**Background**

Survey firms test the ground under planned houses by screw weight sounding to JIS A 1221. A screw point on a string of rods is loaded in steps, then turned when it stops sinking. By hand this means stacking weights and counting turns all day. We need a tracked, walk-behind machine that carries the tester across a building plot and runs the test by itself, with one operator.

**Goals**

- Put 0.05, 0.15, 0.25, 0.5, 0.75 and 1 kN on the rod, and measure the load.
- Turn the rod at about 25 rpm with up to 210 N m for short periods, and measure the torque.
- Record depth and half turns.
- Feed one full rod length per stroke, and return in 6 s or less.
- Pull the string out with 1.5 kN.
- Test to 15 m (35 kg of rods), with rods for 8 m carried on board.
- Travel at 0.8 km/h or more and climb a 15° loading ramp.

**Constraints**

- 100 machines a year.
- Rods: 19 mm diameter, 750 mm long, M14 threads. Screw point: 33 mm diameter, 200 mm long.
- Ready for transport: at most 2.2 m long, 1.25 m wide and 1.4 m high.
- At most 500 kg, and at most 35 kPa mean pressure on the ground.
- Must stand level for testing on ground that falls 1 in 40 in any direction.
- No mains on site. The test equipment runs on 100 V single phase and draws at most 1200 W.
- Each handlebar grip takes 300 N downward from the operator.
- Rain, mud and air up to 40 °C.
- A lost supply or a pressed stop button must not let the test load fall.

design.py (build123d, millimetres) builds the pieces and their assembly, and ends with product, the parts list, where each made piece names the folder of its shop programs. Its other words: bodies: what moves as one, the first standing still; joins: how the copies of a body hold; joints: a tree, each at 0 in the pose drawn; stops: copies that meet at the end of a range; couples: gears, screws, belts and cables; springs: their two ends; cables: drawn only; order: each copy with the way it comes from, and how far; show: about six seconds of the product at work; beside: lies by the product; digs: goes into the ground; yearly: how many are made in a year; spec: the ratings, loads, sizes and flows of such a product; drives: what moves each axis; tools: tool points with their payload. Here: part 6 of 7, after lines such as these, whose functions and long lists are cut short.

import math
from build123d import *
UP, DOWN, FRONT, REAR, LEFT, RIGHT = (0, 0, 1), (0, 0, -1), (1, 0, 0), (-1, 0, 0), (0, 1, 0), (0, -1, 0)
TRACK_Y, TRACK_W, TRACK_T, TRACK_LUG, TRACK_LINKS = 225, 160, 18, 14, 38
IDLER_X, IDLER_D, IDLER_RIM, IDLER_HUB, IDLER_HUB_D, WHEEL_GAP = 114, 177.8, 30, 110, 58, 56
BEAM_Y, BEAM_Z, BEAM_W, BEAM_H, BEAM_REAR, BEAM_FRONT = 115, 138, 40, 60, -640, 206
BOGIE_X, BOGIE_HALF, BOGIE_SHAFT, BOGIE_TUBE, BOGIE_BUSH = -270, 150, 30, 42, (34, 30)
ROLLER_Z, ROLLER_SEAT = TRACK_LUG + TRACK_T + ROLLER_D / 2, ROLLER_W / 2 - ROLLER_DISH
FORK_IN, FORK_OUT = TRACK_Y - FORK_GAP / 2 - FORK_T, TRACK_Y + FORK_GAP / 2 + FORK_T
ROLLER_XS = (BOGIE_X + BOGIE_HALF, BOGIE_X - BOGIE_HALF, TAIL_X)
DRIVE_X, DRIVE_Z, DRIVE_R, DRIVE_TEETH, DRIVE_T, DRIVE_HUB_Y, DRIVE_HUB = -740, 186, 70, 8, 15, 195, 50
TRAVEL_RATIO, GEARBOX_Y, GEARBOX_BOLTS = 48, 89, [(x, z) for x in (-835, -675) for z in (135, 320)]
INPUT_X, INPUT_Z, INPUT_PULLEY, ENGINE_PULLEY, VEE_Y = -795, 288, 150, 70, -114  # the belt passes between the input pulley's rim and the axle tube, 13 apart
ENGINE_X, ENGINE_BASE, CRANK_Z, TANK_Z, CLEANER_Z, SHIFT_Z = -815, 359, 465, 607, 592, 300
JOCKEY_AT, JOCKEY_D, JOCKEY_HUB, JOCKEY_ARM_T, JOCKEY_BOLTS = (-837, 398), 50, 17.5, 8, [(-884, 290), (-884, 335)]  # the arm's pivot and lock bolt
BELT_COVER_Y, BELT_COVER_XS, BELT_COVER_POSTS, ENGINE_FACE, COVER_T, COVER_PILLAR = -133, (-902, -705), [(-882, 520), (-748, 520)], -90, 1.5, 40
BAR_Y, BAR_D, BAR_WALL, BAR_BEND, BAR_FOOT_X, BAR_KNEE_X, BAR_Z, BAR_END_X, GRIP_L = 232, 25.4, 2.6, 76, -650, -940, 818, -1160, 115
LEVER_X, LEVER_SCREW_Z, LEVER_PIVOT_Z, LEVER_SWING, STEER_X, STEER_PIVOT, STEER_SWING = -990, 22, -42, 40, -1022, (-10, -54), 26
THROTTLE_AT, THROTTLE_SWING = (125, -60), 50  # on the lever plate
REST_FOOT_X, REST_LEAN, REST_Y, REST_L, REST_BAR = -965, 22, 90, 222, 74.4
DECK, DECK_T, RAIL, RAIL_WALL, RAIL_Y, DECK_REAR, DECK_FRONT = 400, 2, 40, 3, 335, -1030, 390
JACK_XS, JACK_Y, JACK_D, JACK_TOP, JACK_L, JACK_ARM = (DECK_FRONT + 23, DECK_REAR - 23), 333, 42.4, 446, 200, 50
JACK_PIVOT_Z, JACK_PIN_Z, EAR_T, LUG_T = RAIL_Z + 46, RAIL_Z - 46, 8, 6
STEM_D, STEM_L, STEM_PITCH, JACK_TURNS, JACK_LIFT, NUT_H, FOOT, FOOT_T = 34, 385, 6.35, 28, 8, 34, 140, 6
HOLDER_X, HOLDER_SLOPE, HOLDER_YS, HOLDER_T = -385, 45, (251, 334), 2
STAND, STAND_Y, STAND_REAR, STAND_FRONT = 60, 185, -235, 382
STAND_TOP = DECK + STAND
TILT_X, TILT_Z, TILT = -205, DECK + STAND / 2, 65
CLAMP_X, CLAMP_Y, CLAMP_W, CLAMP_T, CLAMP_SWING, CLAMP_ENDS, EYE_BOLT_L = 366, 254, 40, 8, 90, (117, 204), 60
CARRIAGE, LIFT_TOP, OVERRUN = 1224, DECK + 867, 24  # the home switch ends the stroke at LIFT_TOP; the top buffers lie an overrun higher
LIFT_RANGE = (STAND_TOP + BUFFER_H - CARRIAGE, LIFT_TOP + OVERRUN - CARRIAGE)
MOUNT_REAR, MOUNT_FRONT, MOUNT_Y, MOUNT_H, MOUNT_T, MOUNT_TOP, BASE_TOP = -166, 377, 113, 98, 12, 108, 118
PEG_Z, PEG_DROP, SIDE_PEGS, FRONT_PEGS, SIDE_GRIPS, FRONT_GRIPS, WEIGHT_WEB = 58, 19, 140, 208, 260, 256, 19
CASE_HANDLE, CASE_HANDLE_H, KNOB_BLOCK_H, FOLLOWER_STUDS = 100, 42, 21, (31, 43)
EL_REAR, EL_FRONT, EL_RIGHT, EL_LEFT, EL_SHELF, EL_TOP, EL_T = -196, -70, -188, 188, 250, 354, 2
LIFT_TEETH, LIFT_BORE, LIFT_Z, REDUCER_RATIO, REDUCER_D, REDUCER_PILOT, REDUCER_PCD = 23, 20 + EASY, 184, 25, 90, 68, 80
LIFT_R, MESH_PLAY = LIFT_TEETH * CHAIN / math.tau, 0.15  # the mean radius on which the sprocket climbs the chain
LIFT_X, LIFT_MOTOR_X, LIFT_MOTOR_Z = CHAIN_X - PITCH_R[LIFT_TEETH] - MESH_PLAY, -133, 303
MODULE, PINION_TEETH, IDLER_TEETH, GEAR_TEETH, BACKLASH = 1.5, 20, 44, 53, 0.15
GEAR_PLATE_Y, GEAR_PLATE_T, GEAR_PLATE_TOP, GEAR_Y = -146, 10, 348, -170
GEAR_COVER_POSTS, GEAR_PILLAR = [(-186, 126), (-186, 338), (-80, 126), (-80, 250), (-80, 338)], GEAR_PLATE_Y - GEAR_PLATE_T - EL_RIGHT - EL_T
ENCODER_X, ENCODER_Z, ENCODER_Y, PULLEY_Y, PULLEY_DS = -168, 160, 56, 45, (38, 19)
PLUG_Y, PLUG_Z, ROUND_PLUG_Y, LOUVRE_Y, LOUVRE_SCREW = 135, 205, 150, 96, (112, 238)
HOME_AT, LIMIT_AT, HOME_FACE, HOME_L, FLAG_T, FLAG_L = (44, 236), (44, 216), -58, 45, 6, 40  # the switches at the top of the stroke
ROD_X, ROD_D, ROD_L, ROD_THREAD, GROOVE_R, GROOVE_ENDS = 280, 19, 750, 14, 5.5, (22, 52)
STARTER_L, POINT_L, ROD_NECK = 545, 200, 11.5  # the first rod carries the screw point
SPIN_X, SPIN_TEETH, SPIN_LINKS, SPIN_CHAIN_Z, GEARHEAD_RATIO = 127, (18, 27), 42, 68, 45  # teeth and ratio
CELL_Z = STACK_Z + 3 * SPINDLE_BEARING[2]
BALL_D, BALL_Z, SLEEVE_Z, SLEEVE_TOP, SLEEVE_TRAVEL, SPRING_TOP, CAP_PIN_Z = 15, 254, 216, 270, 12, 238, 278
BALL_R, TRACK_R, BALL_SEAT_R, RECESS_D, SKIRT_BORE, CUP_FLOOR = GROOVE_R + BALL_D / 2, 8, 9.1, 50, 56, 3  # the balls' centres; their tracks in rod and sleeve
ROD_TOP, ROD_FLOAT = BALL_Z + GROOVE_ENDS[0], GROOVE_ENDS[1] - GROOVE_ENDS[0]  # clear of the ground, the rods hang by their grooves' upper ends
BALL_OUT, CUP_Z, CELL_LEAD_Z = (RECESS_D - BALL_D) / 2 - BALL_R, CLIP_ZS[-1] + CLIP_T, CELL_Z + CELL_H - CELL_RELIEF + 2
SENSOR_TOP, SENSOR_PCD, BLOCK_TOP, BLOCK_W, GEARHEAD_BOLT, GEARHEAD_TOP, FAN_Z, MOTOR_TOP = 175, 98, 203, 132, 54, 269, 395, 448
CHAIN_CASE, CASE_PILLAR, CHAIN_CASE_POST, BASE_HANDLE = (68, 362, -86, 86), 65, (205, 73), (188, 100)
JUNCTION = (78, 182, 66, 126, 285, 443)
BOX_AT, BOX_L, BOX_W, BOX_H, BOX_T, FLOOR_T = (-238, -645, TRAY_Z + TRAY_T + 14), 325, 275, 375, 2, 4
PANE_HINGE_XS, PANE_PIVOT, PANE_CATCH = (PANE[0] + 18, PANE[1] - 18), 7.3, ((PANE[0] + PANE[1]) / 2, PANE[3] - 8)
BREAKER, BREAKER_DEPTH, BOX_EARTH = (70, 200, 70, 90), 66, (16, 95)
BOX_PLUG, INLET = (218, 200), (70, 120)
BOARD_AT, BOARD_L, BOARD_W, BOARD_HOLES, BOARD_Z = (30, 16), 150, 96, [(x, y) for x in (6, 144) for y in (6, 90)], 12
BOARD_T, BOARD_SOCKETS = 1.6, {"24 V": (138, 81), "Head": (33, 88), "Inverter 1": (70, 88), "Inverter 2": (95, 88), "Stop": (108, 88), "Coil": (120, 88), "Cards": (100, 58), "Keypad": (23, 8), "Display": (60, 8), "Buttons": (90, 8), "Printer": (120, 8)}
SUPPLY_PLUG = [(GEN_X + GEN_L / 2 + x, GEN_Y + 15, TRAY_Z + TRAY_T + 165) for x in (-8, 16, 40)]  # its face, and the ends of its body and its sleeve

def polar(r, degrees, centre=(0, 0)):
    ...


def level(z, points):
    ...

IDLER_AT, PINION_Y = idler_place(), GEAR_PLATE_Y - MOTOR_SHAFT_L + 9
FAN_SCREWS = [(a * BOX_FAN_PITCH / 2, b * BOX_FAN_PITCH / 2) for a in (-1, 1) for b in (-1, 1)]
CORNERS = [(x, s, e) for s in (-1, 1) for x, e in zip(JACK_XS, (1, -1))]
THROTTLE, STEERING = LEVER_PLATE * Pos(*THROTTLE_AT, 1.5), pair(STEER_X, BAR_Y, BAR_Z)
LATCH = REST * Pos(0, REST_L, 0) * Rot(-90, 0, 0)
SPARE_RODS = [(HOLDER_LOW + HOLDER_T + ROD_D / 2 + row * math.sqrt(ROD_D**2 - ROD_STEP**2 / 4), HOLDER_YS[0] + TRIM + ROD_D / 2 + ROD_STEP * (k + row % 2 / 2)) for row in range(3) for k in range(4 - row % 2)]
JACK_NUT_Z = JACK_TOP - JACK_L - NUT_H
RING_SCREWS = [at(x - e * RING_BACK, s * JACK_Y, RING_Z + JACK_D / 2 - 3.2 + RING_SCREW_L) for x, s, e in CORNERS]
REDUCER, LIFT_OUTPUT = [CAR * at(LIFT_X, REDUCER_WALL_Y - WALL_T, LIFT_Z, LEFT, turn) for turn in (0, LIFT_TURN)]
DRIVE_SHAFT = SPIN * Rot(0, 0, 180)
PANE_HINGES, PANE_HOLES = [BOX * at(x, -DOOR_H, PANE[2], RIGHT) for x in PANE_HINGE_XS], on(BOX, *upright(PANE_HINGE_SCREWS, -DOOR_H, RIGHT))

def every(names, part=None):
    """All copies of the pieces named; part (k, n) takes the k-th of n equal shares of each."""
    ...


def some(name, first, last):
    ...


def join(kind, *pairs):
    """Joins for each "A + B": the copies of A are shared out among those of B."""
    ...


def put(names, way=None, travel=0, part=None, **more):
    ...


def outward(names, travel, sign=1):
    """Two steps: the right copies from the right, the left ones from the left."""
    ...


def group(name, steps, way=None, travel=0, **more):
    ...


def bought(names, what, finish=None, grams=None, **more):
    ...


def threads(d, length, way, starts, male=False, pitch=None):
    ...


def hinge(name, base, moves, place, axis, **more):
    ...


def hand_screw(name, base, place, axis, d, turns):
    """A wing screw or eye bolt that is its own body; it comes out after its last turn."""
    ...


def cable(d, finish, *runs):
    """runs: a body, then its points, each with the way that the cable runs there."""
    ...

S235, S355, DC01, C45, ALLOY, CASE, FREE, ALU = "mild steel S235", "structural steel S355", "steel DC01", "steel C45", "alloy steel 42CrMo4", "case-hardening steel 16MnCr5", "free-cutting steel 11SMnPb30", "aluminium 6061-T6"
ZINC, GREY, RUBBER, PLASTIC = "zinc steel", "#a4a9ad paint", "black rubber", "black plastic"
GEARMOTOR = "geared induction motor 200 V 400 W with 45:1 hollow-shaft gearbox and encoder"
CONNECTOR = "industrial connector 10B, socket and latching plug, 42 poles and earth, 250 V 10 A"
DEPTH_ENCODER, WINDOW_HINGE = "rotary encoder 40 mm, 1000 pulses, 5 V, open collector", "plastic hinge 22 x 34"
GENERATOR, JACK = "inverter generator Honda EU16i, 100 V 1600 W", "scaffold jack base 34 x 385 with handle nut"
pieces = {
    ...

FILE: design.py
    **bought("Limit switch", "inductive proximity sensor M8 x 1, range 4 mm, 24 V, normally closed", "chrome", 20, threads=threads(8, HOME_L, DOWN, [(0, 0, 0)], True, 1)),
    **bought("Earth lug", "crimp ring terminal M4, 2.5 mm2, for earth", ZINC, 1, material="copper"),
    **bought("Shelf grommet", "grommet strip for 2 mm sheet", RUBBER, material="rubber"),
    **bought("Case handle", "bow handle 100 x 50, M6", PLASTIC, 70, threads=threads(6, 14, UP, [(-CASE_HANDLE / 2, 0, 0), (CASE_HANDLE / 2, 0, 0)])),
    **bought("Plug base", CONNECTOR, GREY, 230), **bought("Plug hood", CONNECTOR, GREY, 330),
    **bought("Round socket", "round socket with square flange, 19 poles, 250 V 10 A", "#3a3c3e paint", 80, threads=threads(36, 11, UP, [(0, 0, 4)], True, 1.5)),
    **bought("Round plug", "round plug, 19 poles, 250 V 10 A", "chrome", 110, threads=threads(36, 9, UP, [(0, 0, 6)], False, 1.5)),
    **bought("Socket cap", "dust cap for a connector, with lanyard", PLASTIC, 10), **bought("Plug cap", "dust cap for a round plug, with lanyard", "#e3c21c plastic", 7),
    **{name: {"bought": f"circlip DIN 471 {shaft}, spring clip", "finish": "blackened steel", "material": "spring steel", "flexible": True} for name, shaft in (("Circlip", 40), ("Drive circlip", 30), ("Clutch circlip", 17))},
    **bought("Roller race outer, Roller race inner", "cylindrical roller bearing NU1008", "steel"), **bought("Thrust bearing outer, Thrust bearing inner", "angular contact ball bearing 7008", "steel"),
    **bought("Lip seal", "lip seal 40 x 55 x 7", RUBBER, material="rubber NBR"),
    **bought("Gearhead", GEARMOTOR, GREY, 2200), **bought("Gearhead output", GEARMOTOR, "steel", 800), **bought("Spin rotor", GEARMOTOR, "steel", 1500),
    **bought("Spin motor", GEARMOTOR, GREY, 3600, threads=threads(5, 10, RIGHT, [(0, JUNCTION[2], z) for z in (45, 105)])), **bought("Spin encoder", GEARMOTOR, PLASTIC, 120), **bought("Fan cover", GEARMOTOR, GREY, 250),
    **bought("Junction box", "junction box 104 x 158 x 60, IP65, with glands", "#9da39f paint", 350), **bought("Junction lid", "junction box 104 x 158 x 60, IP65, with glands", "#9da39f paint", 150),
    **bought("Gauge amplifier", "strain gauge amplifier, two channels, 24 V, 4-20 mA", PLASTIC, 60),
    **bought("Screw point", "screw point JIS A 1221, 33 x 200, M14", "steel", threads=threads(ROD_THREAD, 20, UP, [(0, 0, 200)], True)),
    **bought("Inverter", "vector inverter for induction and permanent-magnet motors, 100 V in, 200 V 750 W out, 4 A, with limit inputs and brake relay", PLASTIC, 1100), **bought("Power supply", "power supply 100 V to 24 V 50 W", "aluminium", 400),
    **bought("Contactor", "contactor 20 A, 24 V coil", GREY, 350), **bought("Breaker", "earth leakage breaker 100 V 15 A 30 mA, panel mounting, with splash cover", "white plastic", 200),
    **bought("Braking resistor", "braking resistor 200 ohm 80 W, aluminium case, with thermal cut-out", "aluminium", 200), **bought("Vent filter", "self-adhesive filter mat 225 x 96 x 5", "#3a3a3a plastic", 10, material="foam"),
    **bought("Box fan", "filter fan 24 V 7 W, 120 x 120 x 30 with its mat, 190 m3/h, 90 Pa, M4 inserts", PLASTIC, 260, threads=threads(4, 10, UP, level(0, FAN_SCREWS))),
    **bought("Panel gasket", "self-adhesive closed-cell EPDM foam seal, 4.5 thick", RUBBER, 8, material="foam"),
    **bought("Card reader", "panel card reader for SD and CF, with RS-232 port, 5 V", "#b9b4b4 plastic", 110),
    **bought("Gland nut", "lock nut M16 x 1.5", PLASTIC, threads=threads(16, 5, UP, [(0, 0, 0)], False, 1.5)),
    **bought("Keypad", "membrane keypad, 16 keys, IP65 with its gasket", "#c9cfd6 plastic", 90), **bought("Display", "colour display 5.7 inch, 5 V, IP65 front with its gasket", "#23262c plastic", 300), **bought("Printer", "panel thermal printer 24 V", "#b9b4b4 plastic", 350),
    **bought("Window hinge, Window leaf", WINDOW_HINGE, PLASTIC, 3), **bought("Window catch", "magnet catch with knob, 8 mm, 10 N", "chrome", 4),
    **bought("Lid latch", "weld-on toggle latch", ZINC, 45, material=S235), **bought("Latch keeper", "weld-on keeper 18 x 16", ZINC, material=S235),
    **{name: {"bought": what, "finish": finish, "grams": 45, "threads": threads(22, 20, DOWN, [(0, 0, 0)], True, 1)} for name, what, finish in (
        ("Red button", "push button 22 mm, 24 V, with boot", "#d9909a plastic"), ("Yellow button", "push button 22 mm, 24 V, with boot", "#d2c088 plastic"), ("Green button", "push button 22 mm, 24 V, with boot", "#86bfa0 plastic"),
        ("Stop button", "emergency stop switch 22 mm, two break contacts, 6 A, IP65 with its gasket", "#d8222e plastic"), ("Selector", "selector switch 22 mm, 24 V, IP65 with its gasket", PLASTIC), ("Pilot lamp", "pilot lamp 22 mm, 24 V, IP65 with its gasket", "white plastic"))},
    **bought("Button nut", "ring nut M22 x 1", PLASTIC, 4, threads=threads(22, 6, UP, [(0, 0, 0)], False, 1)),
    **bought("Generator", GENERATOR, "#c21d36 plastic", 18000), **bought("Generator front", GENERATOR, "#33363a plastic", 1600), **bought("Generator back", GENERATOR, "#33363a plastic", 1000),
    **bought("Fuel cap", GENERATOR, "#33363a plastic", 120), **bought("Starter grip", GENERATOR, "#55585c plastic", 40), **bought("Engine switch", GENERATOR, "#33363a plastic", 40),
    **bought("Generator strap", "rubber tie-down strap 22 mm", RUBBER, material="rubber"),
    **bought("Rear strap, Front strap", "rubber tie-down strap 15 mm", RUBBER, material="rubber"),  # its buckle isn't drawn
    **bought("Hammer", "club hammer 1.1 kg", "#7a2a2e paint", 1300, prop=True),
    **bought("Site board", "site whiteboard 330 x 260", "white plastic", 450, prop=True),
    **bought("Door spacer", "spacer sleeve 8 x 4.3 x 10", ZINC, material=S235),
    **bought("Sensor grommet", "push-in grommet for an 8 mm hole", RUBBER, material="rubber"),
    **bought("End washer", "washer DIN 9021 M10", ZINC, material=S235), **bought("Bogie washer", "washer DIN 9021 M12", ZINC, material=S235),
    **{name: {"bought": f"parallel key DIN 6885 {size}", "finish": "steel", "material": C45} for size, names in {
        "8 x 7 x 40": "Axle key", "6 x 6 x 40": "Lift key", "5 x 5 x 16": "Clutch shaft key, Pinion key, Pulley key", "6 x 6 x 12": "Sleeve key", "10 x 8 x 25": "Sprocket key", "8 x 5 x 22": "Spin clutch key", "8 x 7 x 32": "Drive key", "6 x 4 x 14": "Clutch ring key",
    }.items() for name in names.split(", ")},
    **{name: {"bought": size} for size, names in {  # screws in tapped holes get medium thread-locking compound; the earth screws sit on bare metal
        "ISO4017 M6x12": "Guard bolt", "ISO4017 M6x16": "Hood bolt, Latch bolt", "ISO4017 M8x20": "Gearbox bolt, Generator tray bolt, Box tray bolt, Sensor screw", "ISO4017 M8x25": "Jockey bolt, Rest bolt",
        "ISO4017 M8x30": "Engine bolt", "ISO4017 M10x20": "End bolt, Column bolt", "ISO4017 M10x60": "Deck bolt, Tension bolt", "ISO4017 M10x70": "Handlebar bolt, Clamp bolt", "ISO4017 M12x25": "Bogie bolt", "ISO4017 M12x35": "Jack bolt", "ISO4017 M12x90": "Tilt bolt",
        "ISO7040 M8": "Lock nut, Generator tray nut, Box tray nut", "ISO7040 M10": "Clamp nut, Handlebar nut, Deck nut, Chain nut, Lower follower nut, Upper follower nut", "ISO7040 M12": "Jack lock nut, Tilt nut, Roller nut",
        "ISO4032 M4": "Window nut", "ISO4035 M8x1": "Switch nut", "ISO7089 M8": "Chuck unit washer, Trim washer", "ISO7089 M12": "Roller washer",
        "CLINCH M3": "Bezel nut", "CLINCH M4": "Brake cover nut, Plug nut, Door nut, Panel nut", "CLINCH M6": "Hood nut",
        "ISO4762 M4x10": "Bracket screw", "ISO4762 M5x10": "Junction screw", "ISO4762 M5x16": "Lever screw", "ISO4762 M5x20": "Gear plate screw", "ISO4762 M6x20": "Reducer screw, Housing screw, Motor screw", "ISO4762 M6x25": "Cap screw",
        "ISO4762 M8x20": "Elevator screw, Chuck unit screw", "ISO4762 M8x25": "Gearhead screw", "ISO4762 M8x30": "Block screw", "ISO4762 M8x90": "Trim screw",
        "ISO7380 M3x8": "Encoder screw, Board screw, Bezel screw", "ISO7380 M4x6": "Brake cover screw, Earth screw", "ISO7380 M4x8": "Plug screw, Device screw, Panel screw",
        "ISO7380 M4x10": "Back screw, Front screw, Side screw, Window screw", "ISO7380 M4x16": "Door screw", "ISO7380 M6x10": "Belt cover screw, Chain case screw", "ISO7380 M6x12": "Handle screw",
        "ISO10642 M5x20": "Wall screw", "ISO10642 M6x20": "Base handle screw", "ISO2338 4x10": "Cap pin", "ISO2338 4x16": "Wall dowel", f"BALL {BALL_D}": "Chuck ball", "ORING 51x4": "Cap ring", "FOOT 30x14": "Box foot",
        "STANDOFF M3x12": "Board post", "ISO4026 M3x5": "Pulley screw", "ISO4026 M8x10": "Collar screw", "ISO4026 M5x25": "Cell screw", "DIN137 M6": "Latch washer", "GLAND M16": "Inlet gland",
        **{f"BEARING {size}": f"{name} bearing outer, {name} bearing inner" for name, size in (("Roller", 6202), ("Idler", 6005), ("Output", 6004), ("Shaft", 6003), ("Gear", 6001), ("Drive", 6006))},
    }.items() for name in names.split(", ")},
}
for name, d, length in (("Cover pillar", 6, COVER_PILLAR), ("Case pillar", 6, CASE_PILLAR), ("Gear pillar", 4, GEAR_PILLAR)):
    pieces[name]["threads"] = threads(d, 8, DOWN, [(0, 0, 0)], True) + threads(d, 12, DOWN, [(0, 0, length)])
for name, length in (("Rod", ROD_L), ("Spare rod", ROD_L), ("Starter rod", STARTER_L)):
    pieces[name]["threads"] = threads(ROD_THREAD, 17, UP, [(0, 0, length + 3)], True) + threads(ROD_THREAD, 23, UP, [(0, 0, 0)])
pieces["Roller axle"]["threads"] = threads(12, 17, UP, [(0, 0, FORK_OUT - FORK_IN)], True)
pieces["Idler stud"]["threads"] = threads(8, 7, DOWN, [(0, 0, -2)], True)

HANDS, WHEELS, JACKS = ("right", "left"), ("front roller", "rear roller", "tail roller"), ("right front", "right rear", "left front", "left rear")
AXLE_PARTS = "Roller bearing inner, Roller spacer, Roller sleeve, Roller axle, Roller washer, Roller nut"
bodies = {
    "frame": every("Chassis beam"),
    "stand": every("Stand tube, Tilt bush, Stand bearer, Stand bar, Rod guide, Buffer, Column, Column foot, Column cap, Mast handle, Guide rail, Chain anchor, Chain lug, Chain backing, Home flag, Top stop, Lift chain, Chain nut, Column bolt")
             + every("Weld nut, Cap screw", (1, 2)) + every("Knob", (2, 3)),
    "carriage": every("Mount side, Mount back, Mount front, Mount top, Guide channel, Guide cap, Lower block, Upper block, Slide pad, Lower follower, Upper follower, Lower follower nut, Upper follower nut, "
                      "Side weight, Front weight, Weight handle, Weight screw, Knob block, Elevator base, Gear plate, Reducer wall, Bearing wall, Gear plate screw, Wall screw, Reducer, Reducer screw, "
                      "Output bearing outer, Encoder bracket, Bracket screw, Depth encoder, Encoder screw, Encoder belt, Shaft bearing outer, Idler stud, Idler collar, Gear bearing inner, Lift motor, Lift brake, "
                      "Lift encoder, Motor screw, Gear cover, Elevator back, Elevator side, Elevator front, Brake cover, Louvre plate, Back screw, Front screw, Side screw, Brake cover screw, Case handle-1, Case handle-2, "
                      "Case handle-5, Case handle-6, Round plug, Round socket, Socket cap, Plug cap, Block bracket, Elevator screw, Chuck base, Chuck housing, Housing screw, Roller race outer, Thrust bearing outer, Load cell, Cell screw, Pressure plate, Lip seal, "
                      "Housing cap, Torque sensor, Sensor screw, Drive bearing outer, Drive chain, Case pillar, Chain case, Chain case screw, Sensor cover, Sensor grommet, Motor block, Block screw, Gearhead, Spin motor, "
                      "Spin encoder, Fan cover, Gearhead screw, Junction box, Junction screw, Gauge amplifier, Junction lid, Base handle screw, Guard foot, Guard hoop, Guard rail, Guard bar, Guard bolt, Chuck unit screw, "
                      "Chuck unit washer, Shelf grommet, Home switch, Limit switch, Switch nut, Brake cover nut, Trim plate, Trim washer, Trim screw, Wall dowel, Wall stay, Top buffer, "
                      "Gear pillar, Cell gauge, Torque gauge, " + some("Knob", 1, 4))
                + every("Handle screw, Plug base, Plug hood, Earth lug, Earth screw, Cap screw", (0, 2)) + every("Plug screw, Plug nut", (0, 3)) + every("Plug screw, Plug nut", (2, 3)),
    "lift output": every("Reducer output, Lift key, Lift sprocket, Output bearing inner, Output pulley"),
    "clutch shaft": every("Reducer input, Clutch shaft, Clutch shaft key, Shaft bearing inner, Lift clutch, Lift clutch race, Clutch washer, Clutch circlip, Lift gear"),
    "idler gear": every("Idler gear, Gear bearing outer"),
    "lift rotor": every("Lift rotor, Pinion key, Lift pinion"),
    "depth encoder": every("Encoder shaft, Encoder pulley, Pulley screw"),
    "spindle": every("Chuck shaft, Circlip, Roller race inner, Thrust bearing inner, Spring seat, Chuck spring, Sleeve key, Chuck cap, Cap pin, Cap ring, Sprocket key, Chuck sprocket"),
    **{f"ball {k + 1}": [name] for k, name in enumerate(every("Chuck ball"))},
    "rods": every("Rod, Starter rod, Screw point"),
    "sleeve": every("Chuck sleeve"),
    "drive shaft": every("Drive shaft, Drive key, Drive bearing inner, Bearing spacer, Drive spacer, Spin clutch key, Spin clutch, Spin clutch race, Clutch ring key, Drive circlip, Motor sprocket, Gearhead output"),
    "spin rotor": every("Spin rotor"),
    "gearbox input": every("Gearbox input, Input pulley, Pulley key-2"),
    "crankshaft": every("Crankshaft, Engine pulley, Pulley key-1"),
    "jockey wheel": every("Jockey wheel"),
    "drive lever": every("Drive lever, Drive lever knob"),
    "throttle": every("Throttle lever"),
    "rest latch": every("Rest latch"),
    "latch screw": every("Latch screw"),
    "window": every("Box window, Window catch, Window leaf, Window nut, Window screw-1, Window screw-2"),
}
SLANT = (math.cos(math.radians(HOLDER_SLOPE)), 0, math.sin(math.radians(HOLDER_SLOPE)))
BACK_SLANT, POST_WAY = (-SLANT[2], 0, SLANT[0]), (math.sin(math.radians(REST_LEAN)), 0, math.cos(math.radians(REST_LEAN)))
joints = [
    hinge("tilt", "frame", "stand", (TILT_X, 0, TILT_Z), RIGHT, range=[0, TILT], after={"lift": LIFT_RANGE[0], "right eye bolt": 360, "left eye bolt": 360, "right clamp": CLAMP_SWING, "left clamp": CLAMP_SWING, "latch screw": 360, "rest latch": -90}),
    {"name": "lift", "type": "slide", "on": "stand", "moves": "carriage", "at": [0, 0, CARRIAGE], "axis": list(UP), "range": list(LIFT_RANGE)},

    hinge("lift output", "carriage", "lift output", (LIFT_X, 0, CARRIAGE + LIFT_Z), LEFT),
    hinge("clutch shaft", "carriage", "clutch shaft", (LIFT_X, GEAR_Y, CARRIAGE + LIFT_Z), LEFT),
    hinge("idler gear", "carriage", "idler gear", (IDLER_AT[0], GEAR_Y, CARRIAGE + IDLER_AT[1]), LEFT),
    hinge("lift rotor", "carriage", "lift rotor", (LIFT_MOTOR_X, GEAR_Y, CARRIAGE + LIFT_MOTOR_Z), LEFT),
    hinge("depth encoder", "carriage", "depth encoder", (ENCODER_X, PULLEY_Y, CARRIAGE + ENCODER_Z), LEFT),
    hinge("spin", "carriage", "spindle", (ROD_X, 0, CARRIAGE + CELL_Z), DOWN),
    {"name": "release", "type": "slide", "on": "spindle", "moves": "sleeve", "at": [ROD_X, 0, CARRIAGE + BALL_Z], "axis": list(DOWN), "range": [0, SLEEVE_TRAVEL]},
    *[{"name": f"ball {k + 1}", "type": "slide", "on": "spindle", "moves": f"ball {k + 1}", "at": [*polar(BALL_R, a, (ROD_X, 0)), CARRIAGE + BALL_Z], "axis": [*polar(1, a), 0], "range": [0, BALL_OUT],
       "after": {"release": SLEEVE_TRAVEL}, "holds_by": "load"} for k, a in enumerate((60, 180, 300))],  # with the sleeve down, the rod pushes the balls out into its recess
    {"name": "float", "type": "slide", "on": "spindle", "moves": "rods", "at": [ROD_X, 0, CARRIAGE + BALL_Z], "axis": list(UP), "range": [0, ROD_FLOAT], "holds_by": "load"},  # the ground pushes the rods up until the balls stand in the grooves' lower ends
    hinge("drive shaft", "carriage", "drive shaft", (SPIN_X, 0, CARRIAGE + BASE_TOP), DOWN),
    hinge("spin rotor", "carriage", "spin rotor", (SPIN_X, 0, CARRIAGE + GEARHEAD_TOP), DOWN),
    hinge("gearbox input", "frame", "gearbox input", (INPUT_X, VEE_Y, INPUT_Z), LEFT),
    hinge("crankshaft", "frame", "crankshaft", (ENGINE_X, VEE_Y, CRANK_Z), LEFT),
    hinge("jockey wheel", "frame", "jockey wheel", (JOCKEY_AT[0], VEE_Y, JOCKEY_AT[1]), LEFT),
    hinge("drive lever", "frame", "drive lever", (LEVER_X, 0, BAR_Z + LEVER_PIVOT_Z), LEFT, range=[0, LEVER_SWING], holds_by="hand"),  # let go, it falls back: the main clutch opens and the brake closes
    hinge("throttle", "frame", "throttle", THROTTLE.position, RIGHT, range=[0, THROTTLE_SWING], holds_by=["Throttle base-1", "Throttle lever-1"]),
    hinge("rest latch", "frame", "rest latch", (LATCH * Pos(0, -REST_Y - 6, 0)).position, POST_WAY, range=[-354, 0], after={"latch screw": 360}, holds_by=["Latch screw-1", "Rest latch-1"]),
    hand_screw("latch screw", "frame", (LATCH * Pos(0, REST_Y + 6, 0)).position, POST_WAY, 6, (0, 17)),
    hinge("window", "frame", "window", (PANE_HINGES[0] * Pos(0, 0, PANE_PIVOT)).position, FRONT, range=[0, 177.5], holds_by="hand"),  # its magnet keeps it shut
]
couples = [
    {"follows": "lift output", "drive": "lift", "ratio": math.degrees(1 / LIFT_R), "between": ["Lift sprocket-1", "Lift chain-1"]},
    {"follows": "clutch shaft", "drive": "lift output", "ratio": REDUCER_RATIO, "between": ["Reducer input-1", "Reducer output-1"], "unit": True},
    {"follows": "idler gear", "drive": "clutch shaft", "ratio": -GEAR_TEETH / IDLER_TEETH, "between": ["Idler gear-1", "Lift gear-1"]},
    {"follows": "lift rotor", "drive": "idler gear", "ratio": -IDLER_TEETH / PINION_TEETH, "between": ["Lift pinion-1", "Idler gear-1"]},
    {"follows": "depth encoder", "drive": "lift output", "between": ["Encoder pulley-1", "Output pulley-1"], "belt": "Encoder belt-1"},
    {"follows": "drive shaft", "drive": "spin", "between": ["Motor sprocket-1", "Chuck sprocket-1"], "belt": "Drive chain-1"},
    {"follows": "spin rotor", "drive": "drive shaft", "ratio": GEARHEAD_RATIO, "between": ["Spin rotor-1", "Gearhead output-1"], "unit": True},
    {"follows": "gearbox input", "drive": "right track", "ratio": TRAVEL_RATIO, "between": ["Gearbox input-1", "Gearbox axle-1"], "unit": True},
    {"follows": "left track", "drive": "gearbox input", "ratio": 1 / TRAVEL_RATIO, "between": ["Gearbox axle-2", "Gearbox input-1"], "unit": True},
    {"follows": "crankshaft", "drive": "gearbox input", "between": ["Engine pulley-1", "Input pulley-1"], "belt": "Vee belt-1"},
    {"follows": "jockey wheel", "drive": "gearbox input", "between": ["Jockey wheel-1", "Input pulley-1"], "belt": "Vee belt-1", "crossed": True},
]
stops = [{"joint": "lift", "at": LIFT_RANGE[0], "between": ["Mount side-1", "Buffer-1"]}, {"joint": "lift", "at": LIFT_RANGE[1], "between": ["Top buffer-1", "Top stop-1"]},
         {"joint": "tilt", "at": TILT, "between": ["Column-1", "Rest pad-1"]},
         {"joint": "release", "at": 0, "between": ["Chuck sleeve-1", "Chuck cap-1"]}, *[{"joint": "float", "at": end, "between": ["Rod-1", "Chuck ball-1"]} for end in (0, ROD_FLOAT)],
         {"joint": "window", "at": 0, "between": ["Box window-1", "Box door-1"]}]
for k, (hand, s) in enumerate(zip(HANDS, (-1, 1))):
    bodies[f"{hand} sprocket"] = every("Gearbox axle, Axle key, Sprocket hub, Track sprocket", (k, 2)) + every("End washer, End bolt", (2 * k + 1, 4))
    bodies[f"{hand} idler"] = every("Idler hub, Idler disc, Idler rim, Idler bearing outer", (k, 2))
    bodies[f"{hand} bogie"] = every("Bogie tube, Bogie bush, Grease nipple, Bogie plate", (k, 2)) + every(AXLE_PARTS, (3 * k, 6)) + every(AXLE_PARTS, (3 * k + 1, 6))
    bodies[f"{hand} clamp"] = every("Clamp", (k, 2))
    bodies[f"{hand} steering"] = every("Clutch lever", (k, 2))
    bodies[f"{hand} eye bolt"] = every("Eye bolt", (k, 2))
    joints += [
        hinge(f"{hand} track", "frame", f"{hand} sprocket", (DRIVE_X, s * TRACK_Y, DRIVE_Z), LEFT),
        hinge(f"{hand} idler", "frame", f"{hand} idler", (IDLER_X, s * TRACK_Y, BEAM_Z), LEFT),
        hinge(f"{hand} bogie", "frame", f"{hand} bogie", (BOGIE_X, s * TRACK_Y, BEAM_Z), LEFT, range=[-2, 2], holds_by="load"),
        hinge(f"{hand} steering", "frame", f"{hand} steering", (STEER_X + STEER_PIVOT[0], s * BAR_Y, BAR_Z + STEER_PIVOT[1]), LEFT, range=[0, STEER_SWING], holds_by="hand"),
        hinge(f"{hand} clamp", "frame", f"{hand} clamp", (CLAMP_X, s * CLAMP_Y, DECK), UP, range=[0, CLAMP_ENDS[k]], after={f"{hand} eye bolt": 360}, holds_by=[f"Eye bolt-{k + 1}", f"Clamp-{k + 1}"]),
        hand_screw(f"{hand} eye bolt", "stand", (CLAMP_X, s * STAND_Y, STAND_TOP), UP, 8, (0, 49)),
    ]
    couples.append({"follows": f"{hand} idler", "drive": f"{hand} track", "between": [f"Idler rim-{2 * k + 1}", f"Track sprocket-{k + 1}"], "belt": f"Track-{k + 1}"})
    for j, (wheel, x) in enumerate(zip(WHEELS, ROLLER_XS)):
        bodies[f"{hand} {wheel}"] = every("Roller, Roller bearing outer", (3 * k + j, 6))
        joints.append(hinge(f"{hand} {wheel}", f"{hand} bogie" if j < 2 else "frame", f"{hand} {wheel}", (x, s * TRACK_Y, ROLLER_Z), LEFT))
        couples.append({"follows": f"{hand} {wheel}", "drive": f"{hand} track", "between": [f"Roller-{3 * k + j + 1}", f"Track sprocket-{k + 1}"], "belt": f"Track-{k + 1}"})
for k, (jack, (x, s, e)) in enumerate(zip(JACKS, CORNERS)):
    bodies |= {f"{jack} {part}": every(names, (k, 4)) for part, names in (("leg", "Jack tube, Jack ear"), ("pin", "Jack pin"), ("nut", "Jack nut"), ("foot", "Jack base"), ("lock", "Ring screw"))}
    joints += [
        hand_screw(f"{jack} lock", "frame", RING_SCREWS[k].position, UP, 10, (-2, 11)),  # two turns in, it clamps the folded jack's stem in the ring
        {"name": f"{jack} pin", "type": "slide", "on": "frame", "moves": f"{jack} pin", "at": [x - e * JACK_ARM, s * JACK_Y, JACK_PIN_Z], "axis": [0, s, 0], "range": [0, 30], "comes_out": True},
        hinge(f"{jack} fold", "frame", f"{jack} leg", (x - e * JACK_ARM, s * JACK_Y, JACK_PIVOT_Z), (0, -e, 0), range=[0, 118], after={f"{jack} pin": 28.2, f"{jack} nut": 3600, f"{jack} jack": -10 * STEM_PITCH}, holds_by=[f"Jack pin-{k + 1}", f"Jack ear-{2 * k + 2}"]),
        {"name": f"{jack} jack", "type": "slide", "on": f"{jack} leg", "moves": f"{jack} foot", "at": [x, s * JACK_Y, JACK_TOP - JACK_L], "axis": list(DOWN), "range": [-JACK_TURNS * STEM_PITCH, JACK_LIFT * STEM_PITCH],
         "after": {f"{jack} nut": 360 * JACK_TURNS}, "comes_out": True, "holds_by": "load"},  # the ground pushes the stem in until the leg stands on the nut
        {"name": f"{jack} nut", "type": "screw", "on": f"{jack} foot", "moves": f"{jack} nut", "at": [x, s * JACK_Y, JACK_NUT_Z], "axis": list(DOWN), "pitch": STEM_PITCH, "range": [-360 * JACK_LIFT, 360 * JACK_TURNS],
         "after": {f"{jack} jack": JACK_LIFT * STEM_PITCH}},
    ]

joins = join(
    "weld",  # MAG fillets; TIG on thin sheet and on the stainless handles
    "Beam cap + Chassis beam", "Bogie shaft + Chassis beam", "Tail tube + Chassis beam", "Tail plate + Tail tube", "Front post + Chassis beam", "Rear post + Tail tube", "Deck bearer-1 + Front post", "Deck bearer-2 + Rear post",
    "Gearbox plate + Chassis beam", "Engine plate + Gearbox plate", "Bumper + Gearbox plate", "Track sprocket + Sprocket hub", "Bogie plate + Bogie tube", "Idler disc + Idler hub", "Idler rim + Idler disc",
    "Handlebar + Handlebar foot", "Cross bar + Handlebar", "Dash + Cross bar", "Lever plate + Handlebar-2", "Rest post + Rest foot", "Wire guard + Hood", "Guard wire + Wire guard",
    "Tie cap-3, Tie cap-5, Tie cap-4, Tie cap-6 + Side rail", "Cross tube + Side rail-1", "Cross tube + Side rail-2", "Inner rail + Cross tube-4", "Front arm + Cross tube-1", "Front tie + Front arm", "Front tie + Side rail", "Tie cap-1, Tie cap-2 + Front tie", "Deck sheet + Side rail",
    some("Jack lug", 1, 16) + " + Side rail", "Lifting plate + Side rail", "Ring post + Side rail", "Stem ring + Ring post", "Ring boss + Stem ring", some("Lashing loop", 1, 4) + " + Side rail", "Rack hoop + Deck sheet", "Tilt lug + Cross tube-3",
    "Deck sheet + Cross tube", "Deck sheet + Front tie", "Generator bracket + Side rail-1", "Box bracket + Deck sheet", "Holder side + Deck sheet", "Holder trough + Holder side", "Holder back + Holder side", "Holder front + Holder side",
    "Lashing loop-5 + Holder trough", "Jack lug-17, Jack lug-18 + Cross tube-1", "Weld nut-7, Weld nut-8 + Stand tube",
    "Pocket side + Pocket floor", "Pocket floor + Holder back", "Engine shield + Deck sheet", "Jack ear + Jack tube", "Weld nut-5, Weld nut-6 + Stand tube", "Strap eye-1, Strap eye-2 + Generator tray", *[f"{eye} + Box tray" for eye in every("Strap eye")[2:]],
    "Tilt bush + Stand tube", "Stand bearer + Stand tube", "Stand bar + Stand tube-1", "Stand bar + Stand tube-2", "Rod guide + Stand bar-1", "Column foot + Column", "Column cap + Column", "Mast handle + Column", "Guide rail + Column",
    "Chain anchor + Column", "Chain lug + Column", "Chain backing + Column", "Mount back + Mount side", "Mount front + Mount side", "Mount top + Mount side", "Guide channel + Mount top", "Guide cap + Guide channel",
    "Lower block + Mount side", "Upper block + Guide channel", "Weight handle + Side weight, Front weight", "Louvre plate + Brake cover", "Guard hoop + Guard foot", "Guard rail + Guard foot", "Guard rail + Guard hoop",
    "Guard bar + Guard hoop", "Box floor + Box shell", "Box front + Box shell", "Lid latch + Box panel", "Latch keeper + Box lid",
    "Deck sleeve-1, Deck sleeve-2 + Cross tube-2", "Deck sleeve-3, Deck sleeve-4 + Cross tube-4", "Tray arm + Side rail-1", "Deck sleeve-5, Deck sleeve-6 + Front tie",
    *[f"{sleeve} + Handlebar beam" for sleeve in every("Deck sleeve")[6:]], "Handlebar beam + Engine plate", some("Weld nut", 1, 4) + " + Engine plate", "Home flag + Column", "Top stop + Column",
) + join(
    "press", "Engine pulley + Crankshaft", "Input pulley + Gearbox input", "Drive lever knob + Drive lever", "Bogie bush + Bogie tube", "Roller bearing outer + Roller", "Idler bearing outer + Idler hub", "Grip + Handlebar", "Rest pad + Rest bar", "Slide pad-1, Slide pad-3 + Lower block", "Slide pad-2, Slide pad-4 + Upper block",
    "Output bearing outer + Bearing wall", "Output bearing inner + Reducer output", "Output pulley + Reducer output", "Shaft bearing outer + Gear plate", "Shaft bearing inner + Clutch shaft",
    "Wall dowel + Elevator base", "Lift clutch race + Clutch shaft", "Lift clutch + Lift gear", "Gear bearing outer + Idler gear", "Lift pinion + Lift rotor", "Roller race inner + Chuck shaft", "Thrust bearing inner + Chuck shaft", "Lip seal-1 + Chuck housing",
    "Lip seal-2 + Housing cap", "Drive bearing outer + Torque sensor", "Drive bearing inner + Drive shaft", "Spin clutch race + Drive shaft", "Spin clutch + Motor sprocket", "Board post + Box floor", "Sensor grommet + Sensor cover, Chuck housing",
    "Hood nut + Dash", "Brake cover nut + Elevator back, Elevator side", "Plug nut + Elevator back, Box shell, Elevator side", "Bezel nut + Box panel, Box panel, Box front, Box front, Box shell", some("Door nut", 1, 4) + " + Box front", some("Door nut", 5, 6) + " + Box door", "Panel nut + Box shell",
) + join("clamp", "Lever clamp + Handlebar", "Clutch bracket + Handlebar", "Long trim + Holder side", "Short trim + Holder side") \
  + join("glue", "Cell gauge + Load cell", "Torque gauge + Torque sensor", "Clutch ring key + Spin clutch", "Box foot + Box floor", "Gauge amplifier + Junction box", "Sensor cover + Torque sensor", "Vent filter + Box shell", "Panel gasket + Box panel", "Window catch + Box window") \
  + join("rests", "Side weight, Front weight + Weight screw", "Box foot + Box tray", "Box lid + Box panel", "Generator + Generator tray", "Hammer + Deck sheet", "Site board + Box tray", "Spare rod + Holder trough", "Spare rod-8 + Long trim-1", "Spare rod-11 + Long trim-2",
         *[f"Spare rod-{a + 1} + Spare rod-{b + 1}" for a, upper in enumerate(SPARE_RODS) for b, lower in enumerate(SPARE_RODS[:a]) if math.dist(upper, lower) < ROD_D + 0.01]) \
  + join("tie", "Generator strap + Generator", "Rear strap + Case handle-3", "Front strap + Case handle-4", "Rear strap + Strap eye-5, Strap eye-6", "Front strap + Strap eye-7, Strap eye-8")

order = [
    # chassis and drive
    put("Chassis beam"), put("Bogie shaft", RIGHT, 620), put("Axle eye", FRONT, 130), put("Beam cap", FRONT, 30), put("Tail tube, Front post", UP, 60), put("Rear post", UP, 60), put("Deck bearer", UP, 30),
    put("Tail plate-1", RIGHT, 170), put("Tail plate-2", RIGHT, 30), put("Tail plate-3", LEFT, 170), put("Tail plate-4", LEFT, 30), put("Gearbox plate", REAR, 60), put("Engine plate", UP, 30), put("Bumper", REAR, 60),
    put(some("Weld nut", 1, 4), DOWN, 15), put("Handlebar beam", UP, 30), *[put("Deck sleeve", UP, 50, (k, 5)) for k in (3, 4)],
    put("Engine, Crankshaft, Recoil starter, Fuel tank, Air cleaner", UP, 60), put("Engine bolt", UP, 32), put("Gearbox, Gearbox axle, Gearbox input", DOWN, 280), *outward("Gearbox bolt", 30), put("Shift lever", REAR, 60),
    put("Belt shield", RIGHT, 60), put("Jockey arm", RIGHT, 20), put("Jockey hub, Jockey wheel", RIGHT, 20), put("Jockey bolt", RIGHT, 30), put("Lock nut-1, Lock nut-2", LEFT, 20),
    put("Pulley key", FRONT, 20), put("Engine pulley, Input pulley", RIGHT, 30), put("Vee belt", in_place="wound"), put("Cover pillar", RIGHT, 20), put("Belt cover", REAR, 220), put("Belt cover screw", RIGHT, 20), put("Axle key", FRONT, 20),
    put("Idler axle", RIGHT, 580), put("Tension bolt", FRONT, 70), *outward("Axle collar", 160), put("Collar screw", FRONT, 15),
]
for k, (hand, way, inward) in enumerate(zip(HANDS, (RIGHT, LEFT), (LEFT, RIGHT))):
    def roller(j):
        n = 3 * k + j
        return [*group(f"roller {n + 1}", [put(f"Roller-{n + 1}"), put(f"Roller sleeve-{n + 1}", way, 100), *[put(names, w, 50, (2 * n + i, 12)) for names in ("Roller bearing outer, Roller bearing inner", "Roller spacer") for i, w in enumerate((inward, way))]], DOWN, 150),
                put("Roller axle", inward, 175, (n, 6)), put("Roller washer", way, 25, (n, 6)), put("Roller nut", way, 25, (n, 6))]
    order += [
        *group(f"{hand} sprocket", [put("Sprocket hub", part=(k, 2)), put("Track sprocket", way, 40, (k, 2))], way, 70), *roller(2),
        *group(f"{hand} bogie", [put("Bogie tube", part=(k, 2)), put("Bogie plate", inward, 40, (2 * k, 4)), put("Bogie plate", way, 20, (2 * k + 1, 4)),
                                 put("Bogie bush", inward, 35, (2 * k, 4)), put("Bogie bush", way, 35, (2 * k + 1, 4)), put("Grease nipple", FRONT, 15, (k, 2)), *roller(0), *roller(1)], way, 180),
        *group(f"{hand} idler", [put("Idler hub", part=(k, 2)), *[put(names, w, 50, (2 * k + i, 4)) for names in ("Idler disc", "Idler rim", "Idler bearing outer, Idler bearing inner") for i, w in enumerate((inward, way))]], way, 130),
        put("End washer, Bogie washer", way, 20, (k, 2)), put("End bolt, Bogie bolt", way, 30, (k, 2)), put("Track", part=(k, 2), in_place="wound"),  # levered over the wheels with the idler at the rear end of its slots
    ]
order += [
    *group("handlebars", [put("Handlebar foot-1"), put("Handlebar-1", UP, 30), put("Cross bar", LEFT, 30), put("Handlebar-2", LEFT, 30), put("Handlebar foot-2", DOWN, 20),
                          *group("dash", [put("Dash"), put(some("Hood nut", 1, 3), REAR, 15), put(some("Hood nut", 4, 7), DOWN, 15)], UP, 80), put("Lever plate", DOWN, 30), put("Throttle base, Throttle lever", RIGHT, 20), put("Lock nut-3", LEFT, 20),
                          put("Drive lever, Lever clamp", REAR, 200), *[put("Lever screw", way, 25, (k, 4)) for k, way in enumerate((RIGHT, LEFT))], put("Drive lever knob", DOWN, 35),
                          put("Clutch bracket, Clutch lever", REAR, 180), put("Lever screw", LEFT, 25, (1, 2)), put("Grip", REAR, 130)], UP, 450),
    put("Handlebar bolt", UP, 75), put("Mudguard", DOWN, 18), put("Handlebar nut", DOWN, 15),
    # deck
    *group("deck", [
        put("Side rail"), put("Tie cap", FRONT, 10, (1, 3)), put("Tie cap", REAR, 10, (2, 3)), put("Cross tube", UP, 60), put("Inner rail, Front tie", UP, 60), *[put("Deck sleeve", UP, 50, (k, 5)) for k in range(3)], put("Front arm", UP, 60), put("Tie cap-1", LEFT, 20), put("Tie cap-2", RIGHT, 20), put("Deck sheet", UP, 20),
        *[put("Jack lug", way, 30, (k, 9)) for k, way in enumerate([UP, DOWN] * 4 + [DOWN])], *outward("Lifting plate", 20), put("Generator bracket, Tray arm", RIGHT, 20), put(some("Lashing loop", 1, 4), DOWN, 20),
        put("Ring post, Rack hoop, Box bracket, Engine shield", UP, 30), put("Tilt lug", UP, 60), put("Stem ring", UP, 30), put("Ring boss", UP, 30),
        *group("holder", [put("Holder side-1"), put("Holder trough, Holder front", LEFT, 30), put("Holder back, Lashing loop-5", LEFT, 30), put("Holder side-2", LEFT, 30),
                          put("Pocket floor", BACK_SLANT, 30), put("Pocket side-1", RIGHT, 30), put("Pocket side-2", LEFT, 30)], UP, 30),
    ], FRONT, 1300),
    put("Ring screw", UP, 30), put("Deck bolt", UP, 70), put("Deck nut", DOWN, 25), put("Long trim", UP, 30), put("Short trim", SLANT, 30),
    *group("hood", [put("Hood"), put("Wire guard", FRONT, 30), put("Guard wire", UP, 30)], UP, 150), put(some("Hood bolt", 1, 3), FRONT, 25),
    *group("rest posts", [put("Rest foot"), put("Rest post", UP, 30)], UP, 30), put(some("Hood bolt", 4, 7), UP, 25), *group("rest bar", [put("Rest bar"), *outward("Rest pad", 90)], FRONT, 60),
    *outward("Rest bolt", 30), put("Rest latch", POST_WAY, 20), put("Latch washer", POST_WAY, 20), put("Latch bolt, Latch screw", POST_WAY, 25),
    *[step for k, (x, s, e) in enumerate(CORNERS) for step in group(f"leg {k + 1}", [put("Jack tube", part=(k, 4)), put("Jack ear", (-e, 0, 0), 20, (k, 4))], (e, 0, 0), 80)],
    *outward("Jack bolt", 45), *outward("Jack lock nut", 20, -1), *outward("Jack pin", 45), put("Jack base, Jack nut", DOWN, 160),
    # mast and carriage
    *group("tester", [
        put("Column"), put("Column foot", DOWN, 20), put("Column cap", UP, 20), put("Mast handle", RIGHT, 300), *outward("Guide rail", 20), put("Chain anchor, Chain lug, Chain backing, Home flag, Top stop", REAR, 20),
        put("Lift chain", in_place="opened"), put("Chain nut", DOWN, 28),  # the chain's connecting link is closed through the lug
        *group("load mount", [put("Mount side"), *outward("Lower block", 30, -1), put("Mount back", REAR, 20), put("Mount front", FRONT, 20), put("Mount top", UP, 20), put("Guide channel", UP, 20), *outward("Upper block", 50, -1),
                              put("Guide cap", UP, 20), *outward("Slide pad", 20, -1), *outward("Lower follower, Upper follower", 50, -1),
                              *[put(name, DOWN, 100) for name in every("Trim plate")], put("Trim washer", DOWN, 30), put("Trim screw", DOWN, 100)], DOWN, 1150),
        *outward("Lower follower nut, Upper follower nut", 25),  # each is tightened while a key in the stud holds its follower set to the rail
        *group("stand", [put("Stand tube"), put("Weld nut", FRONT, 40, (2, 4)), *outward("Tilt bush", 70), put("Stand bearer, Stand bar", UP, 70), put("Rod guide", DOWN, 20), put("Buffer, Weld nut-7, Weld nut-8", UP, 20), put("Knob", UP, 45, (2, 3))], DOWN, 50), put("Column bolt", DOWN, 30), put("Cap screw", UP, 30, (1, 2)),
    ], UP, 100),
    *outward("Tilt bolt", 100), *outward("Tilt nut", 30, -1),
    put("Clamp", UP, 30), put("Clamp bolt", UP, 75), put("Clamp nut", DOWN, 25), put("Eye bolt", UP, 70),
    *group("elevator unit", [
        put("Elevator base"), put("Top buffer", UP, 20), put("Earth lug-1", UP, 10), put("Earth screw-1", UP, 15),
        *group("reducer", [put("Reducer wall"), put("Reducer, Reducer input, Reducer output", RIGHT, 100), put("Reducer screw", LEFT, 30), put("Wall stay", RIGHT, 120), put("Wall screw", LEFT, 30, (2, 4)),
                           put("Lift key", LIFT_OUTPUT.x_axis.direction, 20), put("Lift sprocket", LEFT, 90)], UP, 30),
        *group("bearing wall", [put("Bearing wall"), put("Output bearing outer, Output bearing inner", LEFT, 20)], LEFT, 40), put("Wall screw", DOWN, 30, (0, 2)), *[put("Wall dowel", DOWN, 25, (k, 3)) for k in (1, 2)], put("Output pulley", LEFT, 25),
        *group("depth encoder", [put("Encoder bracket"), put("Depth encoder, Encoder shaft", LEFT, 30), put("Encoder screw", RIGHT, 12), put("Encoder pulley", RIGHT, 20), put("Pulley screw", UP, 10)], UP, 130), put("Bracket screw", UP, 20, (0, 2)), put("Encoder belt", in_place="wound"),
        *group("elevator back", [put("Elevator back"), put("Plug nut", FRONT, 10, (0, 3)), put("Brake cover nut-1", FRONT, 10), put("Shelf grommet", in_place="opened")], REAR, 140), put("Elevator front", FRONT, 20),
        *group("lift gearing", [
            put("Gear plate"), put("Shaft bearing outer, Shaft bearing inner", LEFT, 20), put("Clutch shaft", LEFT, 50), put("Clutch shaft key", FRONT, 20), put("Lift motor, Lift rotor, Lift brake, Lift encoder", LEFT, 50),
            put("Motor screw", LEFT, 290), put("Pinion key", FRONT, 20), put("Lift pinion", RIGHT, 30), put("Clutch washer", RIGHT, 35),
            *group("lift gear", [put("Lift gear"), put("Lift clutch, Lift clutch race", LEFT, 20, (0, 2)), put("Lift clutch, Lift clutch race", RIGHT, 20, (1, 2))], RIGHT, 35), put("Clutch circlip", RIGHT, 10),
            put("Idler collar", RIGHT, 30), *group("idler gear", [put("Idler gear"), put("Gear bearing outer, Gear bearing inner", LEFT, 20, (0, 2)), put("Gear bearing outer, Gear bearing inner", RIGHT, 20, (1, 2))], RIGHT, 30), put("Idler stud", RIGHT, 45),
        ], RIGHT, 300), put("Wall dowel", DOWN, 25, (0, 3)), put("Gear plate screw", DOWN, 30), put("Wall screw", RIGHT, 40, (3, 4)), put("Gear pillar", RIGHT, 40),
        *group("gear cover", [put("Gear cover"), put("Case handle-1", RIGHT, 20), put("Handle screw", LEFT, 20, (0, 4))], RIGHT, 60), put(some("Side screw", 3, 7), RIGHT, 15), put("Plug base-1, Plug hood-1", REAR, 35), put("Plug screw", REAR, 15, (0, 3)),
        *group("elevator side", [put("Elevator side"), put("Brake cover nut-2", REAR, 10), put("Home switch, Limit switch", REAR, 25), put("Switch nut", FRONT, 20, (0, 2)), put("Switch nut", REAR, 40, (1, 2)),
                                 put("Case handle-2", LEFT, 20), put("Handle screw", RIGHT, 20, (1, 4)), put("Plug nut", REAR, 10, (2, 3)), put("Round socket", FRONT, 30), put("Plug screw", FRONT, 15, (2, 3))], LEFT, 180),
        put("Back screw", REAR, 20), put("Front screw", FRONT, 20), put(some("Side screw", 1, 2), LEFT, 20), *group("brake cover", [put("Brake cover"), put("Louvre plate", LEFT, 20)], UP, 140),
        put("Brake cover screw-1", REAR, 15), put("Brake cover screw-2", FRONT, 15),
    ], REAR, 200), put("Elevator screw", DOWN, 130),
    *group("chuck unit", [
        put("Chuck base"), put("Case handle-5, Case handle-6", UP, 20), put("Base handle screw", DOWN, 30), put("Chuck housing", UP, 45), put("Housing screw", DOWN, 30),
        *group("chuck shaft", [put("Chuck shaft"), put("Circlip-4", UP, 160), put("Thrust bearing outer, Thrust bearing inner", DOWN, 115, (1, 2)), put("Thrust bearing outer, Thrust bearing inner", DOWN, 100, (0, 2)),
                               put("Roller race outer, Roller race inner", DOWN, 85, (0, 2)), put("Circlip-3", DOWN, 70)], UP, 160),
        *group("load cell", [put("Load cell"), put("Cell gauge", UP, 10)], UP, 160), put("Cell screw", FRONT, 28), put("Pressure plate", UP, 145), put("Circlip-5", UP, 135),
        put("Roller race outer, Roller race inner", UP, 135, (1, 2)), put("Circlip-6", UP, 120), put("Lip seal-1", DOWN, 70),
        *group("housing cap", [put("Housing cap"), put("Lip seal-2", DOWN, 30)], UP, 120), put("Cap screw", UP, 35, (0, 2)), put("Circlip-7", UP, 90), put("Spring seat", UP, 90), put("Chuck spring", UP, 90), put("Sleeve key", FRONT, 20),
        *[put(f"Chuck ball-{k + 1}", (*polar(1, 60 + 120 * k), 0), 25) for k in range(3)], put("Chuck sleeve", UP, 80), put("Chuck cap", UP, 25), *outward("Cap pin", 20), put("Cap ring", in_place="opened"),
        put("Circlip-2", DOWN, 60), put("Sprocket key", FRONT, 20), put("Chuck sprocket", DOWN, 60), put("Circlip-1", DOWN, 30),
        *group("torque sensor", [put("Torque sensor"), *[put(f"Torque gauge-{k + 1}", (*polar(1, 45 + 90 * k), 0), 45) for k in range(4)], put("Drive bearing outer, Drive bearing inner", DOWN, 55, (0, 2)), put("Drive shaft", UP, 130),
                                 put("Bearing spacer", DOWN, 70), put("Drive bearing outer, Drive bearing inner", DOWN, 50, (1, 2)), put("Drive key", DRIVE_SHAFT.x_axis.direction, 20)], UP, 75),
        put(some("Chuck unit washer", 3, 6), DOWN, 15), put("Sensor screw", DOWN, 30),
        put("Spin clutch key", DRIVE_SHAFT.x_axis.direction, 20), put("Drive spacer", DOWN, 70),
        *group("motor sprocket", [put("Motor sprocket"), put("Spin clutch, Spin clutch race", DOWN, 25), put("Clutch ring key", DOWN, 25)], DOWN, 30), put("Drive circlip", DOWN, 15), put("Drive chain", in_place="wound"),
        put("Case pillar", DOWN, 20), put("Chain case", DOWN, 85), put("Chain case screw", DOWN, 20),
        put("Sensor cover", UP, 120), put("Sensor grommet", LEFT, 10), put("Motor block", UP, 75), put("Block bracket", RIGHT, 10), put("Bracket screw", RIGHT, 15, (1, 2)), put("Block screw", UP, 40), put("Gearhead, Gearhead output, Spin motor, Spin rotor, Spin encoder, Fan cover", UP, 50), put("Gearhead screw", UP, 270),
        put("Junction box", LEFT, 20), put("Junction screw", LEFT, 60), put("Gauge amplifier", LEFT, 60), put("Junction lid", LEFT, 20),
        *group("guard", [put("Guard foot"), put("Guard hoop", UP, 20), put("Guard rail", FRONT, 30), put("Guard bar", FRONT, 30)], FRONT, 200), *[put("Guard bolt", part=(k, 2), path=[[0, 0, 18], [0, 70 * s, 0]]) for k, s in enumerate((-1, 1))],
    ], UP, 90), put("Chuck unit washer", UP, 15, (0, 3)), put("Chuck unit screw", UP, 400), put("Knob block", UP, 20), put(some("Knob", 1, 4), UP, 50), put("Round plug", FRONT, 20), put("Socket cap", DOWN, 25), put("Plug cap", LEFT, 20),
    *[step for k, way in enumerate((RIGHT, LEFT, FRONT)) for step in (
        put("Weight screw", way, 25, (k, 3)), *group(f"weight {k + 1}", [put(every("Side weight, Front weight")[k]), put("Weight handle", way, 20, (k, 3))], path=[[0, 0, PEG_DROP], [40 * a for a in way]]))],
    put("Rod-1", UP, 760, aside={"Chuck sleeve-1": [0, 0, -SLEEVE_TRAVEL], **{f"Chuck ball-{k + 1}": [*polar(BALL_OUT - 0.2, 60 + 120 * k), 0] for k in range(3)}}),
    put("Rod-2", UP, 30), put("Starter rod", DOWN, 420), put("Screw point", DOWN, 30), put("Ground plate", REAR, 80),
    # trays, control box, generator and rods
    *group("generator tray", [put("Generator tray"), put("Strap eye", DOWN, 20, (0, 4))], RIGHT, 40), put("Generator tray bolt", RIGHT, 30), put("Generator tray nut", LEFT, 20),
    *group("box tray", [put("Box tray"), put("Strap eye", DOWN, 20, (1, 4)), put("Strap eye", UP, 20, (1, 2))], UP, 80),
    put("Box tray bolt", REAR, 30, (0, 2)), put("Box tray bolt", FRONT, 30, (1, 2)), put("Box tray nut", FRONT, 20, (0, 2)), put("Box tray nut", REAR, 20, (1, 2)),
    put("Site board", UP, 100),
    *group("control box", [
        put("Box shell"), put("Plug nut", FRONT, 10, (1, 3)), put("Bezel nut", FRONT, 10, (4, 5)), put("Panel nut", FRONT, 10, (0, 2)), put("Panel nut", REAR, 10, (1, 2)), put("Box floor", DOWN, 20),
        *group("box front", [put("Box front"), put(some("Door nut", 1, 4), LEFT, 10), *[put("Bezel nut", LEFT, 10, (k, 5)) for k in (2, 3)]], RIGHT, 20),
        put("Board post", DOWN, 20), put("Box foot", DOWN, 20), put("Controller board, Inverter, Power supply, Contactor, Braking resistor, Earth lug-2", UP, 380),
        put("Board screw, Earth screw-2, " + some("Device screw", 1, 10), UP, 20), put("Vent filter", RIGHT, 8), put("Box fan", RIGHT, 20), put(some("Device screw", 11, 14), LEFT, 15),
        put("Inlet gland", REAR, 35), put("Plug base-2, Plug hood-2", REAR, 35), put("Gland nut", FRONT, 15),
        put("Breaker", REAR, 80), put("Bezel screw", REAR, 15, (4, 5)), put("Plug screw", REAR, 15, (1, 3)), put("Case handle-3", REAR, 20), put("Case handle-4", FRONT, 20),
        put("Handle screw", FRONT, 20, (2, 4)), put("Handle screw", REAR, 20, (3, 4)), put("Printer, Card reader", RIGHT, 80), *[put("Bezel screw", RIGHT, 15, (k, 5)) for k in (2, 3)], put("Door spacer", RIGHT, 20),
        *group("door", [put("Box door"), put(some("Door nut", 5, 6), LEFT, 10), put("Box window", RIGHT, 20), put("Window catch", RIGHT, 15), put("Window hinge, Window leaf", RIGHT, 20), put("Window screw", RIGHT, 15), put("Window nut", LEFT, 15)], RIGHT, 20),
        put("Door screw", RIGHT, 25),
        *group("panel", [put("Box panel"), *[put("Bezel nut", DOWN, 10, (k, 5)) for k in (0, 1)], put("Lid latch", REAR, 20, (0, 2)), put("Lid latch", FRONT, 20, (1, 2)),
                         put("Keypad, Display, Red button, Yellow button, Green button, Stop button, Selector, Pilot lamp", UP, 55), *[put("Bezel screw", UP, 15, (k, 5)) for k in (0, 1)], put("Button nut", DOWN, 55), put("Panel gasket", DOWN, 60)], UP, 60),
        put("Panel screw", REAR, 15, (0, 2)), put("Panel screw", FRONT, 15, (1, 2)),
        *group("lid", [put("Box lid"), put("Latch keeper", REAR, 15, (0, 2)), put("Latch keeper", FRONT, 15, (1, 2))], UP, 60),
    ], UP, 80),
    put("Generator, Generator front, Generator back, Fuel cap, Starter grip, Engine switch", UP, 80), put("Generator strap, Rear strap, Front strap", in_place="tied"), put("Hammer", UP, 30),
    *[put(name, SLANT, 620) for name in every("Spare rod")],
]

# Supply
#   100 V AC 16 A: generator socket > supply cord > inlet gland > earth leakage breaker (15 A) > contactor > both inverters; breaker > power supply.
#   Earth: the cord's earth core > earth terminal beside the breaker's poles > the box's earth screw > main cable > the elevator's earth screw; each motor, inverter and the power supply has an earth core in its own lead.
#   200 V three-phase: one inverter for the lift motor (3 A), one for the spin motor (2.5 A), through screened 1.25 mm2 cores of the main cable. The lift's inverter sheds the power of lowering in the braking resistor.
#   24 V DC 2.1 A: power supply > controller board (2 A fuse), which makes 5 V (1 A) for its processor, the encoders, display, keypad and card reader; power supply > box fan (0.3 A), which runs while the breaker is on.
# Loads and inputs
#   Lift motor: inverter 1 > box socket > main cable > elevator socket > terminal box.  Spin motor: inverter 2 > main cable > round plug > conduit > junction box.
#   Stop button: its contacts carry the 24 V for both the contactor's coil and the brake, so it cuts both inverters and drops the brake without the processor, which only senses it.
#   Lift brake (24 V, 0.5 A, on when dead): stop button > the lift inverter's brake relay > main cable > coil > main cable > board output Q1, all in series. The relay is closed only while the motor has torque,
#   so a trip, a limit or a lost supply drops the brake without the processor.  Contactor coil (24 V, 0.2 A): board output Q2.
#   Lift, depth and spin encoders and the home switch: screened pairs of the main cable > opto-couplers on the board.  Limit switch: main cable > the lift inverter's limit input, which ends an upstroke and opens the brake relay.
#   Load cell and torque sensor: their gauge bridges > gauge amplifier in the junction box > conduit > screened pairs of the main cable > board, as 4-20 mA loops.  All screens end on the plugs' earth contacts.
#   Inverters: RS-485 from the board.  Keypad, display, printer, card reader, buttons and lamp: the board's panel plugs.  The petrol engine drives the tracks; three Bowden cables work the gearbox's clutches, and a fourth the throttle, whose end stop earths the ignition.
# Plugs at the board, JST series and poles, no two alike: supply VH 2, stop button VH 3, contactor coil XH 2, inverters XH 5 and 3, head XH 15, printer XH 4, card reader XH 8, buttons XH 12, display PH 4, keypad PH 8
PLUG_END, LEAD, EARTH = EL_REAR + 22, "#4a4d52 plastic", "#8fb32a plastic"
SOCKET = {name: (BOARD_AT[0] + x, BOARD_AT[1] + y, BOARD_Z + BOARD_T + 10) for name, (x, y) in BOARD_SOCKETS.items()}
cables = [
    cable(20, RUBBER, "carriage", ((EL_REAR - 60, PLUG_Y, PLUG_Z), REAR), ((EL_REAR - 110, PLUG_Y, PLUG_Z), REAR), ((-465, 120, 156), (-4, -1, -2.6)),
          "frame", ((-662, -95, 900), (1, -1.6, -5)), ((-550, -170, 700), (2, -0.6, -5)), ((-510, -150, 500), (0, 2, -5)), ((-510, -20, DECK + 11), LEFT), ((-520, 90, DECK + 11), LEFT),
          ((-555, 190, 530), (-1, 0.3, 5)), ((-610, 205, 725), (-3, 0, 3)), ((-740, 195, 795), (-5, -2, 2)), ((-825, 70, 850), (-1, -5, 1)), ((-830, -90, 868), (0.4, -5, -0.8)), ((-800, -215, 800), (1, -3, -4)),
          ((-750, -285, 680), (3, -1, -4)), ((-620, -295, 620), FRONT), ((-466, -297, BOX_AT[2] + BOX_PLUG[1]), FRONT),
          "box", ((-168, BOX_PLUG[0] + 60, BOX_PLUG[1]), RIGHT), ((-108, *BOX_PLUG), FRONT), ((-60, *BOX_PLUG), FRONT)),  # main cable: two screened sets of motor cores, brake and supply cores, and ten screened pairs
    *[cable(d, "#2f9a62 rubber", "frame", (SUPPLY_PLUG[k], FRONT), (SUPPLY_PLUG[k + 1], FRONT)) for k, d in enumerate((32, 16))],  # the plug that is moulded on the supply cord
    cable(9, RUBBER, "frame", (SUPPLY_PLUG[2], FRONT), "box", ((-30, *INLET), FRONT), ((12, *INLET), FRONT), ((52, BREAKER[0], BREAKER[1] - 34), UP)),  # supply cord
